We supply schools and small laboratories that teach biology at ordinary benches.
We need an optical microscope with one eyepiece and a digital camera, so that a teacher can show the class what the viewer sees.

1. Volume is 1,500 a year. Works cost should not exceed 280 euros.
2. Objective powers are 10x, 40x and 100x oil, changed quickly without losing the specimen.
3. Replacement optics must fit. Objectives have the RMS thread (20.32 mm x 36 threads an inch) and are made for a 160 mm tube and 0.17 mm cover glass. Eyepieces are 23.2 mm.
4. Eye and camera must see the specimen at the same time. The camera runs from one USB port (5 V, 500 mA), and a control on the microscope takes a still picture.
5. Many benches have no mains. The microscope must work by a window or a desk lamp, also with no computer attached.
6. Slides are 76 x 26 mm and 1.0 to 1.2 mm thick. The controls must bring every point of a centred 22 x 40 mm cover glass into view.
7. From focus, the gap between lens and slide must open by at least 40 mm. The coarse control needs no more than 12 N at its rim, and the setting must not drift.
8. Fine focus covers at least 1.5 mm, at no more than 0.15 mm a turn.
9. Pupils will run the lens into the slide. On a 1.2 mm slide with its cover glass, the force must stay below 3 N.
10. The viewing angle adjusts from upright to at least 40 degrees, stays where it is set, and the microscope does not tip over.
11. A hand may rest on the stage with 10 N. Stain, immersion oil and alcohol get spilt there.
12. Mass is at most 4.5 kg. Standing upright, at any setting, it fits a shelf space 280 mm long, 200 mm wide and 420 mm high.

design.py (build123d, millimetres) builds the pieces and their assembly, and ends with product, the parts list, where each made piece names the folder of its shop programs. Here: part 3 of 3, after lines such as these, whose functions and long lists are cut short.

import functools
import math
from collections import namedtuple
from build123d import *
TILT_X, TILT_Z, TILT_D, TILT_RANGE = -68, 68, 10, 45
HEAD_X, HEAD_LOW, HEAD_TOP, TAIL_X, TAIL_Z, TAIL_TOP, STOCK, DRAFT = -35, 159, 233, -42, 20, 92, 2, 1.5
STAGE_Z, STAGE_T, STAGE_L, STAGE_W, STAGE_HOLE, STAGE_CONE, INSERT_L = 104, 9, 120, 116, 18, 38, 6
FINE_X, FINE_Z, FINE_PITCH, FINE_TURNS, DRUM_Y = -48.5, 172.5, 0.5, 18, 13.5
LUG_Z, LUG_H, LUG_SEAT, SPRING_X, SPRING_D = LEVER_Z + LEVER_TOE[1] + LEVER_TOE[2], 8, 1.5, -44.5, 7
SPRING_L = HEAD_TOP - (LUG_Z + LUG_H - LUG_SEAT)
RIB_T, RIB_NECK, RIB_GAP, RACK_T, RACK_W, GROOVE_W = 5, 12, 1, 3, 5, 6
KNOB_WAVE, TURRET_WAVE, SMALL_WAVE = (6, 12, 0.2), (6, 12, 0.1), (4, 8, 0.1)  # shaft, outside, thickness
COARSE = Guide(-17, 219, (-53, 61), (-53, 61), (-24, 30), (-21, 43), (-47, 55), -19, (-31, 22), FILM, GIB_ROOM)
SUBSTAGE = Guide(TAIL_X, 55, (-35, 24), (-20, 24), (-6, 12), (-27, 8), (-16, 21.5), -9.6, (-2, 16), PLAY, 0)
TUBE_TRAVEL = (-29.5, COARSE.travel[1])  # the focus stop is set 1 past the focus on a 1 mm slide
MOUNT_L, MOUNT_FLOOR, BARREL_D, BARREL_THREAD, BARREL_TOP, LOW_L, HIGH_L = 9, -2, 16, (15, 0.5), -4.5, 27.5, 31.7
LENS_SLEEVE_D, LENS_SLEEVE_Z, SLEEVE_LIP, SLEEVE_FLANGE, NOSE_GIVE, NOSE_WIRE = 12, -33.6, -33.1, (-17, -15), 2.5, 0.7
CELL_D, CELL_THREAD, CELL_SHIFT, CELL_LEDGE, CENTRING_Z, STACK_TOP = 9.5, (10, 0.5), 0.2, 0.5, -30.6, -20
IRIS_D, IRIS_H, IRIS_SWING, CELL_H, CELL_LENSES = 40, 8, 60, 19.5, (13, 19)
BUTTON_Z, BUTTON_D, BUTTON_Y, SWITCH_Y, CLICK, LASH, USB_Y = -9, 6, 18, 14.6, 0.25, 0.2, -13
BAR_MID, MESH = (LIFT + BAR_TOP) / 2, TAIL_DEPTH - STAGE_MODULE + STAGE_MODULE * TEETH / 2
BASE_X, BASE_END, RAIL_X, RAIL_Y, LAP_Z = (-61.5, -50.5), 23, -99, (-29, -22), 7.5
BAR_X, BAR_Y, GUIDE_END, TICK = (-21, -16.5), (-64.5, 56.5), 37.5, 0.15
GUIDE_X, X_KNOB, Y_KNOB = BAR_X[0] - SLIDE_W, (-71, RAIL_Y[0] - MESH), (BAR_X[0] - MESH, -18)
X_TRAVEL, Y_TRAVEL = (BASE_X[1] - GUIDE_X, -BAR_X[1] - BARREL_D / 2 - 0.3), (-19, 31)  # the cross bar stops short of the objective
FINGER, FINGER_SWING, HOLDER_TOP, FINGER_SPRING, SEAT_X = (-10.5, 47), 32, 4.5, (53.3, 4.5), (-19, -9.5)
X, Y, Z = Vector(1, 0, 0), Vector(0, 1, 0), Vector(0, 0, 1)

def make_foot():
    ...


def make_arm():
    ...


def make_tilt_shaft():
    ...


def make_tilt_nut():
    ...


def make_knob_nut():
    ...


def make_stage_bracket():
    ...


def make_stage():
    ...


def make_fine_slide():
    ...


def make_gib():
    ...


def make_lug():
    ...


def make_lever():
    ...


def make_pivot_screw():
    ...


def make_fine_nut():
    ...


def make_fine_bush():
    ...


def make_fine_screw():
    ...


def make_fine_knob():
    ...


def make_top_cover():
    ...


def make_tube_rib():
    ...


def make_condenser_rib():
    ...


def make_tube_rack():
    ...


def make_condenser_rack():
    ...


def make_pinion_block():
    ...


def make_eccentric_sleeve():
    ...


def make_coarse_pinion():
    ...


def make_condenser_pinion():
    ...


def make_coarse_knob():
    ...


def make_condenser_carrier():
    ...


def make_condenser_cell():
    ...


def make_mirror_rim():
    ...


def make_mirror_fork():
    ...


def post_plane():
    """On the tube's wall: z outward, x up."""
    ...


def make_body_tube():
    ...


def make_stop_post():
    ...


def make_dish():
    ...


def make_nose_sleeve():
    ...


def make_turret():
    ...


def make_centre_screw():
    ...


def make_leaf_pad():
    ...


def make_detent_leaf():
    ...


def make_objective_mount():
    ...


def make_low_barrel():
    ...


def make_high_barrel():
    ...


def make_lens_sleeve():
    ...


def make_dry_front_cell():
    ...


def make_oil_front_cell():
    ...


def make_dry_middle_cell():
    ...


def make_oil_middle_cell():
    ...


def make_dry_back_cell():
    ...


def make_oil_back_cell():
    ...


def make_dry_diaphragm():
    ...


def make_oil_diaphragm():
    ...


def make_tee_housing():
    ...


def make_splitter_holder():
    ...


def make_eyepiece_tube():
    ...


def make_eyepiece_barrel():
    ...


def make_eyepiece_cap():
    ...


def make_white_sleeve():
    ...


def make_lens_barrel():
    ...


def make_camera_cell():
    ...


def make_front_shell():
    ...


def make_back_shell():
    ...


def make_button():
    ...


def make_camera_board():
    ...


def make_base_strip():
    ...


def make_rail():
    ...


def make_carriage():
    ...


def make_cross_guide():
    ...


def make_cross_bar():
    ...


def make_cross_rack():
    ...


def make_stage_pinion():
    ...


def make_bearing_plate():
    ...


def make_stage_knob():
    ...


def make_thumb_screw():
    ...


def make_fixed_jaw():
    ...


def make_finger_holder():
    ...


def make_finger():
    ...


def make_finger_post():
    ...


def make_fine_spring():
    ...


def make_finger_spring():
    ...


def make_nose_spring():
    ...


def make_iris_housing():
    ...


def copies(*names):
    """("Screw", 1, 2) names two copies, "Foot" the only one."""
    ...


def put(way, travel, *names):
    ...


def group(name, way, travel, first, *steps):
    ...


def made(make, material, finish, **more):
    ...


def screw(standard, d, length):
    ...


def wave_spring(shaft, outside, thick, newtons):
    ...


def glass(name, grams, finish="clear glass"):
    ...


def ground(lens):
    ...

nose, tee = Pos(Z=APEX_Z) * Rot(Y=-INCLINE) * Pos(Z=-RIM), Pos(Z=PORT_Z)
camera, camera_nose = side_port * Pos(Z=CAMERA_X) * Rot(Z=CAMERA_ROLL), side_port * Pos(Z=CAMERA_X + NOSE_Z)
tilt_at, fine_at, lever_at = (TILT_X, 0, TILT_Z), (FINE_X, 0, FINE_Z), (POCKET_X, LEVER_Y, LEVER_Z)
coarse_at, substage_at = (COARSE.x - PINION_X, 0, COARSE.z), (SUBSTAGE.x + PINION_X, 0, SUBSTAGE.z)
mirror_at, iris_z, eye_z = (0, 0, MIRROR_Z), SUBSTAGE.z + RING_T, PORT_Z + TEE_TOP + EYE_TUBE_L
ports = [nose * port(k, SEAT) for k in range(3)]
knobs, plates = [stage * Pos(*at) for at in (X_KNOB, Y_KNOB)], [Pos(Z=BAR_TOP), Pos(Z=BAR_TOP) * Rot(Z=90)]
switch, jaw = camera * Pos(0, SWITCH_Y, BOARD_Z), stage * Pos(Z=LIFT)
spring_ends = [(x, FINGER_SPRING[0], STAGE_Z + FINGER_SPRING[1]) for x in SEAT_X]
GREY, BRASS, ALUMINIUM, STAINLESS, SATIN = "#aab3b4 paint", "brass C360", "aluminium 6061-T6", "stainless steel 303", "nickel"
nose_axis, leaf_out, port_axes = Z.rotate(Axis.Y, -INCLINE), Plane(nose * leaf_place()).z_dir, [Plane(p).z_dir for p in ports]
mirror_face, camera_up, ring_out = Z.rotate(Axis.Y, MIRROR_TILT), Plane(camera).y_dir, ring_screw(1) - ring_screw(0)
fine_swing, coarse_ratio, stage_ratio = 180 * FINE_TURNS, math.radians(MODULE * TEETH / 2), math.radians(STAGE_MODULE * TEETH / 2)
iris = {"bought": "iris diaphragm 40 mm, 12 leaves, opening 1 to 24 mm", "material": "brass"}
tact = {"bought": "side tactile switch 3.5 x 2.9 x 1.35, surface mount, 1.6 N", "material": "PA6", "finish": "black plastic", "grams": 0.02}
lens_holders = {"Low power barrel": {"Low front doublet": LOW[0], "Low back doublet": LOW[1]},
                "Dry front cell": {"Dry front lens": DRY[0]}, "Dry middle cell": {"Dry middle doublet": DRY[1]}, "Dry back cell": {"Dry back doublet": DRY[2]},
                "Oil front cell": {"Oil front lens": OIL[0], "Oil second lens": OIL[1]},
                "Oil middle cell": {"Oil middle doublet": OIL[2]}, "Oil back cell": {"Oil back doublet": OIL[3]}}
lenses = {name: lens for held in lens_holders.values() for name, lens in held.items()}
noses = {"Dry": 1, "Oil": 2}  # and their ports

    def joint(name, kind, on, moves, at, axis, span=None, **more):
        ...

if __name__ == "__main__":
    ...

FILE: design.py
    def drive_steps(k, way):
        return [put(way, 45, ("Eccentric sleeve", k)), put(way, 20, ("Drag washer", k)), put(way, 20, ("Knob wave washer", k)),
                put(way, 20, ("Coarse knob", k)), put(way, 8, ("Knob nut", k))]

    def stage_knob_steps(k):
        return [put(Z, 12, ("Stage pinion", k)), put(Z, 12, ("Bearing plate", k)), put(Z, 8, ("Plate screw", 2 * k - 1, 2 * k)),
                put(Z, 10, ("Stage wave washer", k)), put(Z, 10, ("Stage knob", k)), put(Y, 4, ("Stage knob screw", k))]

    def holder_steps(holder, up, way, travel, *more):
        return group(holder.lower(), way, travel, holder, *[put(-up if lens == "Oil front lens" else up, 25, lens) for lens in lens_holders[holder]], *more)

    def high_power_steps(kind, barrel):
        k = noses[kind]
        up = port_axes[k]
        cells = [holder_steps(f"{kind} {place} cell", up, up, 22) for place in ("front", "middle", "back")]
        return group(barrel.lower(), -up, 6, barrel, group(f"{kind} nose".lower(), up, 32, ("Lens sleeve", k), *cells, put(up, 7, f"{kind} diaphragm")),
                     put(up, 12, ("Nose spring", k)), put(up, 8, ("Objective mount", k + 1)))

    product = {
        "name": "Straight-tube microscope with a side camera",
        "yearly": 1500,
        "pieces": {
            "Foot": made(make_foot, "cast iron", GREY),
            "Arm": made(make_arm, "aluminium A356", GREY),
            "Tilt shaft": made(make_tilt_shaft, STAINLESS, "stainless steel"),
            "Tilt nut": made(make_tilt_nut, BRASS, "chrome"),
            "Stage bracket": made(make_stage_bracket, ALUMINIUM, GREY),
            "Stage": made(make_stage, "bakelite", "#1c1c1f plastic"),
            "Lever": made(make_lever, "tool steel O1", "blackened steel"),
            "Pivot screw": made(make_pivot_screw, STAINLESS, "stainless steel"),
            "Fine screw": made(make_fine_screw, STAINLESS, "stainless steel"),
            "Fine nut": made(make_fine_nut, BRASS, "chrome"),
            "Fine bush": made(make_fine_bush, BRASS, "chrome"),
            "Fine knob": made(make_fine_knob, ALUMINIUM, "aluminium"),
            "Fine slide": made(make_fine_slide, BRASS, "brass"),
            "Gib": made(make_gib, BRASS, "brass"),
            "Lug": made(make_lug, "steel C45", "blackened steel"),
            "Fine spring": made(make_fine_spring, "spring steel", "steel"),
            "Top cover": made(make_top_cover, "ABS", "#2b2b2d plastic"),
            "Pinion block": made(make_pinion_block, BRASS, GREY),
            "Coarse pinion": made(make_coarse_pinion, "alloy steel 42CrMo4", SATIN),
            "Condenser pinion": made(make_condenser_pinion, "alloy steel 42CrMo4", SATIN),
            "Eccentric sleeve": made(make_eccentric_sleeve, BRASS, SATIN),
            "Coarse knob": made(make_coarse_knob, ALUMINIUM, "aluminium"),
            "Knob nut": made(make_knob_nut, BRASS, "chrome"),
            "Tube rib": made(make_tube_rib, BRASS, "brass"),
            "Tube rack": made(make_tube_rack, "nickel silver", "nickel silver"),
            "Condenser rib": made(make_condenser_rib, BRASS, "brass"),
            "Condenser rack": made(make_condenser_rack, "nickel silver", "nickel silver"),
            "Condenser carrier": made(make_condenser_carrier, "aluminium A356", GREY),
            "Condenser cell": made(make_condenser_cell, ALUMINIUM, "#202124 anodised"),
            "Mirror fork": made(make_mirror_fork, "brass C260", SATIN),
            "Mirror rim": made(make_mirror_rim, ALUMINIUM, "aluminium"),
            "Body tube": made(make_body_tube, ALUMINIUM, GREY, inside="black paint"),
            "Stop post": made(make_stop_post, STAINLESS, "stainless steel"),
            "Dish": made(make_dish, ALUMINIUM, GREY),
            "Nose sleeve": made(make_nose_sleeve, BRASS, "brass"),
            "Turret": made(make_turret, BRASS, "chrome"),
            "Centre screw": made(make_centre_screw, STAINLESS, "stainless steel"),
            "Leaf pad": made(make_leaf_pad, BRASS, SATIN),
            "Detent leaf": made(make_detent_leaf, "stainless spring steel 301", "stainless steel", flexible=True),
            "Objective mount": made(make_objective_mount, BRASS, "#232325 paint"),
            "Low power barrel": made(make_low_barrel, BRASS, "chrome"),
            **dict.fromkeys(("High power barrel", "Oil barrel"), made(make_high_barrel, BRASS, "chrome")),
            "Lens sleeve": made(make_lens_sleeve, BRASS, "brass"),
            "Nose spring": made(make_nose_spring, "spring steel", "steel"),
            "Dry front cell": made(make_dry_front_cell, BRASS, "brass"),
            "Dry middle cell": made(make_dry_middle_cell, BRASS, "brass"),
            "Dry back cell": made(make_dry_back_cell, BRASS, "brass"),
            "Dry diaphragm": made(make_dry_diaphragm, ALUMINIUM, "#202124 anodised"),
            "Oil front cell": made(make_oil_front_cell, BRASS, "brass"),
            "Oil middle cell": made(make_oil_middle_cell, BRASS, "brass"),
            "Oil back cell": made(make_oil_back_cell, BRASS, "brass"),
            "Oil diaphragm": made(make_oil_diaphragm, ALUMINIUM, "#202124 anodised"),
            "Splitter holder": made(make_splitter_holder, ALUMINIUM, "#202124 anodised"),
            "Tee housing": made(make_tee_housing, "aluminium A356", "#2c2e30 paint"),
            "Eyepiece tube": made(make_eyepiece_tube, BRASS, "chrome"),
            "Eyepiece barrel": made(make_eyepiece_barrel, BRASS, "chrome"),
            "Eyepiece cap": made(make_eyepiece_cap, ALUMINIUM, "#202124 anodised"),
            "White sleeve": made(make_white_sleeve, "PVC", "white plastic"),
            "Lens barrel": made(make_lens_barrel, ALUMINIUM, "#202124 anodised"),
            "Camera cell": made(make_camera_cell, ALUMINIUM, "#202124 anodised"),
            "Front shell": made(make_front_shell, "ABS", "#303234 plastic"),
            "Back shell": made(make_back_shell, "ABS", "#303234 plastic"),
            "Button": made(make_button, "ABS", "#303234 plastic"),
            "Camera board": made(make_camera_board, "FR4", "green plastic"),
            "Base strip": made(make_base_strip, BRASS, SATIN),
            "Thumb screw": made(make_thumb_screw, BRASS, SATIN),
            "Rail": made(make_rail, BRASS, SATIN),
            "Carriage": made(make_carriage, BRASS, SATIN),
            "Cross guide": made(make_cross_guide, BRASS, SATIN),
            "Stage pinion": made(make_stage_pinion, STAINLESS, "stainless steel"),
            "Bearing plate": made(make_bearing_plate, "brass C260", "chrome"),
            "Stage knob": made(make_stage_knob, BRASS, SATIN),
            "Cross bar": made(make_cross_bar, BRASS, SATIN),
            "Cross rack": made(make_cross_rack, "phosphor bronze", "bronze"),
            "Fixed jaw": made(make_fixed_jaw, "brass C260", SATIN),
            "Finger holder": made(make_finger_holder, BRASS, SATIN),
            "Finger": made(make_finger, BRASS, SATIN),
            "Finger post": made(make_finger_post, STAINLESS, "stainless steel"),
            "Finger spring": made(make_finger_spring, "spring steel", "steel"),
            **{name: screw(*size) for size, names in {
                ("ISO4762", 5, 20): ["Bracket screw"], ("ISO4762", 4, 12): ["Stage screw"], ("ISO4762", 2, 10): ["Tube stop screw", "Condenser stop screw"],
                ("ISO4762", 2, 4): ["Carriage stop screw"], ("ISO10642", 3, 10): ["Slide screw", "Rib screw"],
                ("ISO4026", 3, 8): ["Sleeve screw"], ("ISO4026", 3, 6): ["Fine knob screw"], ("ISO4026", 3, 5): ["Socket screw"],
                ("ISO4026", 3, 4): ["Carrier sleeve screw"], ("ISO4026", 2.5, 6): ["Iris screw"], ("ISO4026", 2, 2): ["Stage knob screw"],
                ("ISO4026", 3, 12): ["Focus stop screw"], ("ISO4026", 2, 4): ["Gib screw"],
                ("ISO1207", 3, 6): ["Guide screw", "Camera clamp screw"], ("ISO1207", 2, 8): ["Tee screw"], ("ISO1207", 2, 6): ["Plate screw", "Cross stop screw"],
                ("ISO1207", 1.6, 6): ["Leaf screw"], ("ISO2009", 2, 6): ["Cover screw", "Rack screw", "Lap screw", "Cross rack screw"],
                ("ISO2009", 1.6, 5): ["Jaw screw"], ("ISO1580", 4, 5): ["Pinion end screw"]}.items() for name in names},
            **{name: {"bought": size} for name, size in {
                "Friction washer": "NYLON M10", "Drag washer": "NYLON M6", "Base pin": "ISO2338 2.5x10", "Focus stop nut": "ISO4032 M3",
                "Stage insert": "INSERT M4x6", "Clamp insert": "INSERT M3x6",
                "Shell screw": "TAPPING 2.2x9.5"}.items()},
            "Tilt stop pin": {"bought": "hardened dowel pin 5 m6 x 16, steel, ISO 8734", "material": "hardened steel, 60 HRC", "finish": "ground steel", "grams": 2.47},
            "Tilt spring": {"bought": "disc spring DIN 2093 A, 16 x 8.2 x 0.9, 1000 N", "material": "spring steel 51CrV4", "finish": "phosphated, dark grey", "grams": 1.05},
            "Knob wave washer": wave_spring(*KNOB_WAVE, 45),
            "Turret wave washer": wave_spring(*TURRET_WAVE, 10),
            "Mirror wave washer": wave_spring(*SMALL_WAVE, 15),
            "Stage wave washer": wave_spring(*SMALL_WAVE, 15),
            "Iris housing": {**iris, "finish": "chrome", "grams": 25, "threads": made(make_iris_housing, "", "")["threads"]},
            "Iris ring": {**iris, "finish": "blackened steel", "grams": 5},
            "Switch": tact,
            "Switch plunger": tact,
            "Condenser lens": glass("singlet lens 20 mm, plano-convex, f 25 mm, glass", 3.2),
            "Condenser top lens": glass("singlet lens 12 mm, plano-convex, f 15 mm, glass", 0.9),
            "Flat mirror": glass("flat mirror 44 x 1.5 mm", 5.7, "chrome"),
            "Concave mirror": glass("concave mirror 44 mm, f 85 mm", 6.5, "chrome"),
            **{name: ground(lens) for name, lens in lenses.items()},
            "Camera lens": glass("achromatic doublet 6 mm, f 12 mm, coated 400-700 nm", 0.25),
            "Infra-red filter": glass("infra-red cut filter 8 x 1 mm, 650 nm", 0.13),
            "Splitter": glass("plate beam splitter 23 x 17 x 1 mm, 50:50", 1),
            "Correcting lens": glass("singlet lens 20 mm, plano-concave, f -350 mm, glass", 1.8),
            **dict.fromkeys(("Field lens", "Port lens"), glass("singlet lens 20 mm, plano-convex, f 40 mm, glass", 2.3)),
            "Eye lens": glass("singlet lens 12 mm, plano-convex, f 20 mm, glass", 0.7),
        },
        "bodies": {
            "foot": copies("Foot"),
            "arm": copies("Arm", "Stage bracket", ("Bracket screw", 1, 2), "Stage", ("Stage insert", 1, 2, 3, 4), "Clamp insert", ("Stage screw", 1, 2, 3, 4),
                          "Pivot screw", "Fine nut", "Fine bush", "Fine spring", "Top cover", ("Cover screw", 1, 2), "Condenser rib", "Condenser rack",
                          ("Rib screw", 3, 4), ("Rack screw", 3, 4), "Base strip", ("Base pin", 1, 2), "Thumb screw", "Rail", ("Lap screw", 1, 2),
                          "Gib", ("Gib screw", 1, 2, 3, 4), ("Friction washer", 1, 2)),
            "fine screw": copies("Fine screw", ("Fine knob", 1, 2), ("Fine knob screw", 1, 2)),
            "lever": copies("Lever"),
            "fine slide": copies("Fine slide", "Lug", ("Slide screw", 1, 2, 3), "Pinion block", ("Eccentric sleeve", 1, 2), ("Sleeve screw", 1, 2),
                                 ("Drag washer", 1, 2), "Tube stop screw", ("Gib", 2), ("Gib screw", 5, 6, 7, 8)),
            "coarse knobs": copies("Coarse pinion", ("Knob wave washer", 1, 2), ("Coarse knob", 1, 2), ("Knob nut", 1, 2)),
            "tube": copies("Body tube", "Tube rib", "Tube rack", ("Rib screw", 1, 2), ("Rack screw", 1, 2), "Dish", "Nose sleeve", "Turret wave washer",
                           "Centre screw", "Leaf pad", "Detent leaf", ("Leaf screw", 1, 2), "Splitter holder", "Splitter", "Correcting lens", "Socket screw",
                           "Tee housing", ("Tee screw", 1, 2), "Eyepiece tube", "Port lens", "White sleeve", "Lens barrel", "Camera lens", "Front shell",
                           "Back shell", "Camera board", "Switch", ("Shell screw", 1, 2, 3, 4), "Camera cell", "Infra-red filter", "Camera clamp screw",
                           "Stop post", "Focus stop screw", "Focus stop nut"),
            "turret": copies("Turret", ("Objective mount", 1, 2, 3), "Low power barrel", *lens_holders["Low power barrel"], "High power barrel", "Oil barrel",
                             ("Nose spring", 1, 2)),
            **{f"{kind} nose".lower(): copies(("Lens sleeve", k), f"{kind} diaphragm", *[name for name in (*lens_holders, *lenses) if name.startswith(kind)])
               for kind, k in noses.items()},
            "eyepiece": copies("Eyepiece barrel", "Eyepiece cap", "Field lens", "Eye lens"),
            "button": copies("Button"),
            "plunger": copies("Switch plunger"),
            "condenser": copies("Condenser carrier", ("Eccentric sleeve", 3), "Carrier sleeve screw", ("Drag washer", 3), "Condenser stop screw", "Iris housing",
                                "Iris screw", "Condenser cell", "Condenser lens", "Condenser top lens", ("Pivot screw", 2), "Mirror wave washer"),
            "condenser knob": copies("Condenser pinion", "Pinion end screw", ("Knob wave washer", 3), ("Coarse knob", 3), ("Knob nut", 3)),
            "iris ring": copies("Iris ring"),
            "fork": copies("Mirror fork"),
            "mirror": copies("Mirror rim", "Flat mirror", "Concave mirror", ("Pivot screw", 3, 4), ("Mirror wave washer", 2, 3)),
            "carriage": copies("Carriage", "Carriage stop screw", "Cross guide", ("Guide screw", 1, 2), ("Bearing plate", 1, 2), ("Plate screw", 1, 2, 3, 4),
                               ("Stage wave washer", 1, 2)),
            "carriage knob": copies("Stage pinion", "Stage knob", "Stage knob screw"),
            "cross knob": copies(("Stage pinion", 2), ("Stage knob", 2), ("Stage knob screw", 2)),
            "cross bar": copies("Cross bar", "Cross rack", ("Cross stop screw", 1, 2), "Cross rack screw", "Fixed jaw", "Finger holder",
                                ("Jaw screw", 1, 2, 3, 4), "Finger spring"),
            "finger": copies("Finger", "Finger post"),
        },
        # Tilt and knob nuts, fine drums, the camera cell, and pivot, centre, stop and set screws are also locked with thread locker once they are set
        "joins": [[*copies(a, b), how] for how, pairs in {
            "press": [("Base pin", "Base strip"), (("Base pin", 2), "Base strip"), ("Finger post", "Finger"), ("Stop post", "Body tube"),
                      ("Friction washer", "Arm"), (("Friction washer", 2), "Arm")],
            "overmould": [("Stage", "Clamp insert"), *[("Stage", ("Stage insert", k)) for k in (1, 2, 3, 4)]],
            "solder": [("Switch", "Camera board")],
            "glue": [("Condenser lens", "Condenser cell"), ("Condenser top lens", "Condenser cell"), ("Flat mirror", "Mirror rim"),
                     ("Concave mirror", "Mirror rim"), *[(lens, holder) for holder, held in lens_holders.items() for lens in held],
                     ("Tilt stop pin", "Foot"), ("Port lens", "Tee housing"), ("Splitter", "Splitter holder"),
                     ("Correcting lens", "Splitter holder"), ("Field lens", "Eyepiece barrel"), ("Eye lens", "Eyepiece cap"),
                     ("White sleeve", "Tee housing"), ("Lens barrel", "Front shell"), ("Camera lens", "Camera cell"), ("Infra-red filter", "Camera cell")],
        }.items() for a, b in pairs],
        "joints": [
            joint("tilt", "hinge", "foot", "arm", tilt_at, -Y, [0, TILT_RANGE], holds_by=copies("Friction washer", "Foot")),
            joint("fine knob", "screw", "arm", "fine screw", fine_at, -Y, [-fine_swing, fine_swing], pitch=FINE_PITCH),
            joint("lever", "hinge", "arm", "lever", lever_at, -X, [-11, 11]),
            joint("fine focus", "slide", "arm", "fine slide", (HEAD_X, 0, COARSE.z), Z, [-1.1, 1]),
            joint("coarse knob", "hinge", "fine slide", "coarse knobs", coarse_at, -Y, [t / coarse_ratio for t in TUBE_TRAVEL],
                  holds_by=copies("Knob wave washer", "Drag washer")),
            joint("coarse focus", "slide", "fine slide", "tube", (COARSE.x - RIB_T / 2, 0, COARSE.z), Z, TUBE_TRAVEL),
            joint("nosepiece", "hinge", "tube", "turret", nose.position, nose_axis, holds_by=copies("Detent leaf", "Turret")),
            *[joint(f"{kind} nose".lower(), "slide", "turret", f"{kind} nose".lower(), (ports[k] * Pos(Z=STACK_TOP)).position, port_axes[k], [0, NOSE_GIVE])
              for kind, k in noses.items()],
            joint("eyepiece", "slide", "tube", "eyepiece", (0, 0, eye_z), Z, [0, 30], loose=True),  # it also turns in its tube
            joint("snapshot", "slide", "tube", "button", (camera * Pos(0, BUTTON_Y, BUTTON_Z)).position, -camera_up, [-LASH, CLICK]),
            joint("switch", "slide", "tube", "plunger", (switch * Pos(0, 1, -0.7)).position, -camera_up, [0, CLICK]),
            joint("condenser", "slide", "arm", "condenser", (SUBSTAGE.x + RIB_T / 2, 0, SUBSTAGE.z), Z, SUBSTAGE.travel),
            joint("condenser knob", "hinge", "condenser", "condenser knob", substage_at, -Y, [t / coarse_ratio for t in SUBSTAGE.travel],
                  holds_by=copies(("Knob wave washer", 3), ("Drag washer", 3))),
            joint("iris", "hinge", "condenser", "iris ring", (0, 0, iris_z), Z, [0, IRIS_SWING], holds_by=copies("Iris ring", "Iris housing")),
            joint("mirror swing", "hinge", "condenser", "fork", mirror_at, X, holds_by=copies("Mirror wave washer", "Mirror fork")),
            joint("mirror tilt", "hinge", "fork", "mirror", mirror_at, Y, holds_by=copies(("Mirror wave washer", 2), "Mirror fork")),
            joint("carriage", "slide", "arm", "carriage", (X_KNOB[0], RAIL_Y[0], STAGE_Z + BAR_MID), X, X_TRAVEL),
            joint("carriage knob", "hinge", "carriage", "carriage knob", knobs[0].position, Z, [t / stage_ratio for t in X_TRAVEL],
                  holds_by=copies("Stage wave washer", "Stage knob")),
            joint("cross bar", "slide", "carriage", "cross bar", (BAR_X[0], 0, STAGE_Z + BAR_MID), Y, Y_TRAVEL),
            joint("cross knob", "hinge", "carriage", "cross knob", knobs[1].position, Z, [t / stage_ratio for t in Y_TRAVEL],
                  holds_by=copies(("Stage wave washer", 2), ("Stage knob", 2))),
            joint("finger", "hinge", "cross bar", "finger", (*FINGER, STAGE_Z), Z, [0, FINGER_SWING]),
        ],
        "stops": [{"joint": name, "at": at, "between": copies(a, b)} for name, ends, a, b in [
            ("tilt", (0, TILT_RANGE), "Tilt stop pin", "Arm"),
            ("fine knob", [-fine_swing], "Fine screw", "Fine nut"), ("fine knob", [fine_swing], "Fine screw", "Fine bush"),
            ("coarse focus", TUBE_TRAVEL[:1], "Focus stop screw", "Pinion block"), ("coarse focus", TUBE_TRAVEL[1:], "Tube stop screw", "Tube rib"),
            ("dry nose", [0], "Lens sleeve", "High power barrel"), ("dry nose", [NOSE_GIVE], "Dry diaphragm", ("Objective mount", 2)),
            ("oil nose", [0], ("Lens sleeve", 2), "Oil barrel"), ("oil nose", [NOSE_GIVE], "Oil diaphragm", ("Objective mount", 3)),
            ("condenser", SUBSTAGE.travel, "Condenser stop screw", "Condenser rib"),
            ("carriage", X_TRAVEL[:1], "Cross guide", "Base strip"), ("carriage", X_TRAVEL[1:], "Carriage stop screw", "Stage"),
            ("cross bar", Y_TRAVEL[:1], ("Cross stop screw", 2), "Cross guide"), ("cross bar", Y_TRAVEL[1:], "Cross stop screw", "Cross guide"),
            ("finger", [0], "Finger", "Finger holder"), ("finger", [FINGER_SWING], "Finger", "Cross bar"),
            ("iris", (0, IRIS_SWING), "Iris ring", "Iris housing"),
            ("snapshot", [-LASH], "Button", "Front shell"), ("switch", [CLICK], "Switch plunger", "Switch")] for at in ends],
        "couples": [
            {"follows": "coarse focus", "drive": "coarse knob", "ratio": coarse_ratio, "between": copies("Tube rack", "Coarse pinion")},
            {"follows": "condenser", "drive": "condenser knob", "ratio": coarse_ratio, "between": copies("Condenser rack", "Condenser pinion")},
            {"follows": "carriage", "drive": "carriage knob", "ratio": stage_ratio, "between": copies("Rail", "Stage pinion")},
            {"follows": "cross bar", "drive": "cross knob", "ratio": stage_ratio, "between": copies("Cross rack", ("Stage pinion", 2))},
        ],
        "followers": [{"joint": "lever", "between": copies("Lever", "Fine screw"), "toward": -1},
                      {"joint": "fine focus", "between": copies("Lug", "Lever"), "toward": -1},
                      {"joint": "switch", "between": copies("Switch plunger", "Button"), "toward": -1}],
        "bends": [copies("Detent leaf", "Turret")],

        "springs": [{"copy": "Fine spring-1", "from": ["fine slide", (SPRING_X, 0, HEAD_TOP - SPRING_L)], "to": ["arm", (SPRING_X, 0, HEAD_TOP)]},
                    {"copy": "Finger spring-1", "from": ["cross bar", spring_ends[0]], "to": ["finger", spring_ends[1]]},
                    *[{"copy": f"Nose spring-{k}", "from": [f"{kind} nose".lower(), (ports[k] * Pos(Z=SLEEVE_FLANGE[1])).position],
                       "to": ["turret", (ports[k] * Pos(Z=MOUNT_FLOOR)).position]} for kind, k in noses.items()]],
        "order": [
            {"put": copies("Foot")},
            *group("limb", Z, 70, "Arm", put(-Y, 5, "Friction washer"), put(Y, 5, ("Friction washer", 2)),
                   put(X, 25, "Lever"), put(X, 25, "Pivot screw"), put(Y, 50, "Fine screw"), put(Y, 30, "Fine nut"), put(-Y, 30, "Fine bush"),
                   put(-Y, 14, "Fine knob"), put(Y, 14, ("Fine knob", 2)), put(-Z, 8, ("Fine knob screw", 1, 2)),
                   put(X, 10, "Condenser rib"), put(X, 12, ("Rib screw", 3, 4)), put(X, 10, "Condenser rack"), put(X, 8, ("Rack screw", 3, 4)),
                   put(-Z, 50, "Condenser carrier"), put(X, 12, "Condenser stop screw"), put(Y, 30, "Condenser pinion"), drive_steps(3, Y),
                   put(Z, 6, "Carrier sleeve screw"), put(-Y, 8, "Pinion end screw"),
                   put(Z, 20, "Iris housing", "Iris ring"), put(ring_out, 8, "Iris screw"), put(X, 10, "Stage bracket"), put(X, 22, ("Bracket screw", 1, 2)),
                   group("condenser", Z, 35, "Condenser cell", put(-Z, 28, "Condenser top lens"), put(-Z, 22, "Condenser lens")),
                   group("stage", Z, 10, "Stage", put(-Z, 8, ("Stage insert", 1, 2, 3, 4)), put(Z, 8, "Clamp insert")),  # they stand in the mould
                   put(-Z, 13, ("Stage screw", 1, 2, 3, 4)),
                   put(X, 10, "Mirror fork"), put(X, 10, "Mirror wave washer"), put(X, 10, ("Pivot screw", 2)),
                   group("mirror", X, 35, "Mirror rim", put(mirror_face, 5, "Flat mirror"), put(-mirror_face, 5, "Concave mirror")),
                   put(-Y, 5, ("Mirror wave washer", 2)), put(-Y, 10, ("Pivot screw", 3)), put(Y, 5, ("Mirror wave washer", 3)), put(Y, 10, ("Pivot screw", 4))),
            put(-Y, 50, "Tilt shaft"), put(-Y, 10, "Tilt spring"), put(Y, 10, ("Tilt spring", 2)),
            put(-Y, 10, "Tilt nut"), put(Y, 10, ("Tilt nut", 2)), put(Y, 20, "Tilt stop pin"),
            *group("mechanical stage", Z, 20, "Rail",
                   put(-X, 65, "Carriage"), put(Z, 10, "Base strip"), put(Z, 8, ("Lap screw", 1, 2)), put(-Z, 8, ("Base pin", 1, 2)),
                   put(-Y, 85, "Cross guide"), put(-Y, 9, ("Guide screw", 1, 2)),
                   group("cross bar", Y, 105, "Cross bar", put(-X, 5, "Cross rack"), put(-X, 8, "Cross rack screw", ("Cross stop screw", 2)),
                         put(-Z, 5, "Fixed jaw", "Finger holder"), put(-Z, 7, ("Jaw screw", 1, 2, 3, 4)), put(X, 12, "Finger spring"),
                         put(X, 15, "Finger"), put(Z, 6, "Finger post")),
                   put(-X, 8, "Cross stop screw"), stage_knob_steps(1), stage_knob_steps(2), put(-Z, 6, "Carriage stop screw")),
            put(Z, 17, "Thumb screw"),
            *group("head", Z, 80, "Body tube",
                   put(post_plane().z_dir, 6, "Stop post"), put(Z, 10, "Focus stop screw"), put(Z, 6, "Focus stop nut"),
                   put(-X, 10, "Tube rib"), put(-X, 12, ("Rib screw", 1, 2)), put(-X, 10, "Tube rack"), put(-X, 8, ("Rack screw", 1, 2)),
                   put(-Z, 75, "Pinion block"), put(-Z, 72, ("Gib", 2)), put(Y, 6, ("Gib screw", 5, 6, 7, 8)),
                   put(-X, 16, "Tube stop screw"), put(Y, 55, "Coarse pinion"), drive_steps(1, -Y), drive_steps(2, Y),
                   put(Z, 12, ("Sleeve screw", 1, 2)),
                   group("fine slide", -X, 10, "Fine slide", put(-X, 8, "Lug"), put(X, 12, ("Slide screw", 3))), put(-X, 12, ("Slide screw", 1, 2)),
                   group("dish", -Z, 15, "Dish", put(leaf_out, 5, "Leaf pad"), put(leaf_out, 5, "Detent leaf"), put(leaf_out, 8, ("Leaf screw", 1, 2))),
                   put(-Z, 16, "Nose sleeve"), put(-nose_axis, 15, "Turret"), put(-nose_axis, 5, "Turret wave washer"), put(-nose_axis, 16, "Centre screw")),
            put(Z, 76, "Gib"), put(Y, 35, ("Gib screw", 1, 2)), put(Y, 6, ("Gib screw", 3, 4)), put(Z, 22, "Fine spring"), put(Z, 6, "Top cover"), put(Z, 8, ("Cover screw", 1, 2)),
            *group("splitter", Z, 18, "Splitter holder", put(Z, 10, "Splitter"), put(-Z, 6, "Correcting lens")),
            put(Y, 7, "Socket screw"), put(Z, 35, "Tee housing"), put(-Y, 10, "Tee screw"), put(-X, 10, ("Tee screw", 2)), put(Z, 10, "Eyepiece tube"),
            put(X, 8, "Port lens"), put(X, 8, "White sleeve"),
            *group("camera", X, 20, "Front shell",
                   put(-X, 10, "Lens barrel"), group("camera lens", -X, 35, "Camera cell", put(X, 8, "Camera lens"), put(-X, 4, "Infra-red filter")),
                   put(-camera_up, 7, "Button"),
                   group("board", X, 10, "Camera board", put(-X, 5, "Switch", "Switch plunger")), put(X, 8, "Back shell"), put(X, 22, ("Shell screw", 1, 2, 3, 4))),
            put(Y, 8, "Camera clamp screw"),
            *holder_steps("Low power barrel", port_axes[0], -port_axes[0], 6, put(port_axes[0], 8, "Objective mount")),
            *high_power_steps("Dry", "High power barrel"), *high_power_steps("Oil", "Oil barrel"),
            *group("eyepiece", Z, 28, "Eyepiece barrel", put(-Z, 8, "Field lens"), group("cap", Z, 6, "Eyepiece cap", put(-Z, 9, "Eye lens"))),
        ],
        "show": [
            {"move": {"mirror tilt": -20, "finger": 25}, "seconds": 0.8},
            {"move": {"mirror tilt": 3, "finger": 0, "condenser knob": 200}, "seconds": 0.8},
            {"move": {"nosepiece": 120}, "seconds": 1},
            {"move": {"coarse knob": -380}, "seconds": 1.2},
            {"move": {"carriage knob": -150, "cross knob": 250, "fine knob": -720}, "seconds": 1.2},
            {"move": {"tilt": 30, "snapshot": CLICK}, "seconds": 1.2},
        ],
        "carries": [{"on": copies("Stage"), "newtons": 10}],
        "spec": {"size": [250, 137, 350], "grams": 3800, "volts": 5, "watts": 0.75,
                 "work": [{"drive": "coarse knob", "by": "finger", "out": "coarse focus", "travel": 50},
                          {"drive": "fine knob", "by": "finger", "out": "fine focus", "travel": 2},
                          {"drive": "carriage knob", "by": "finger", "out": "carriage", "travel": 25},
                          {"drive": "cross knob", "by": "finger", "out": "cross bar", "travel": 50}]},
    }
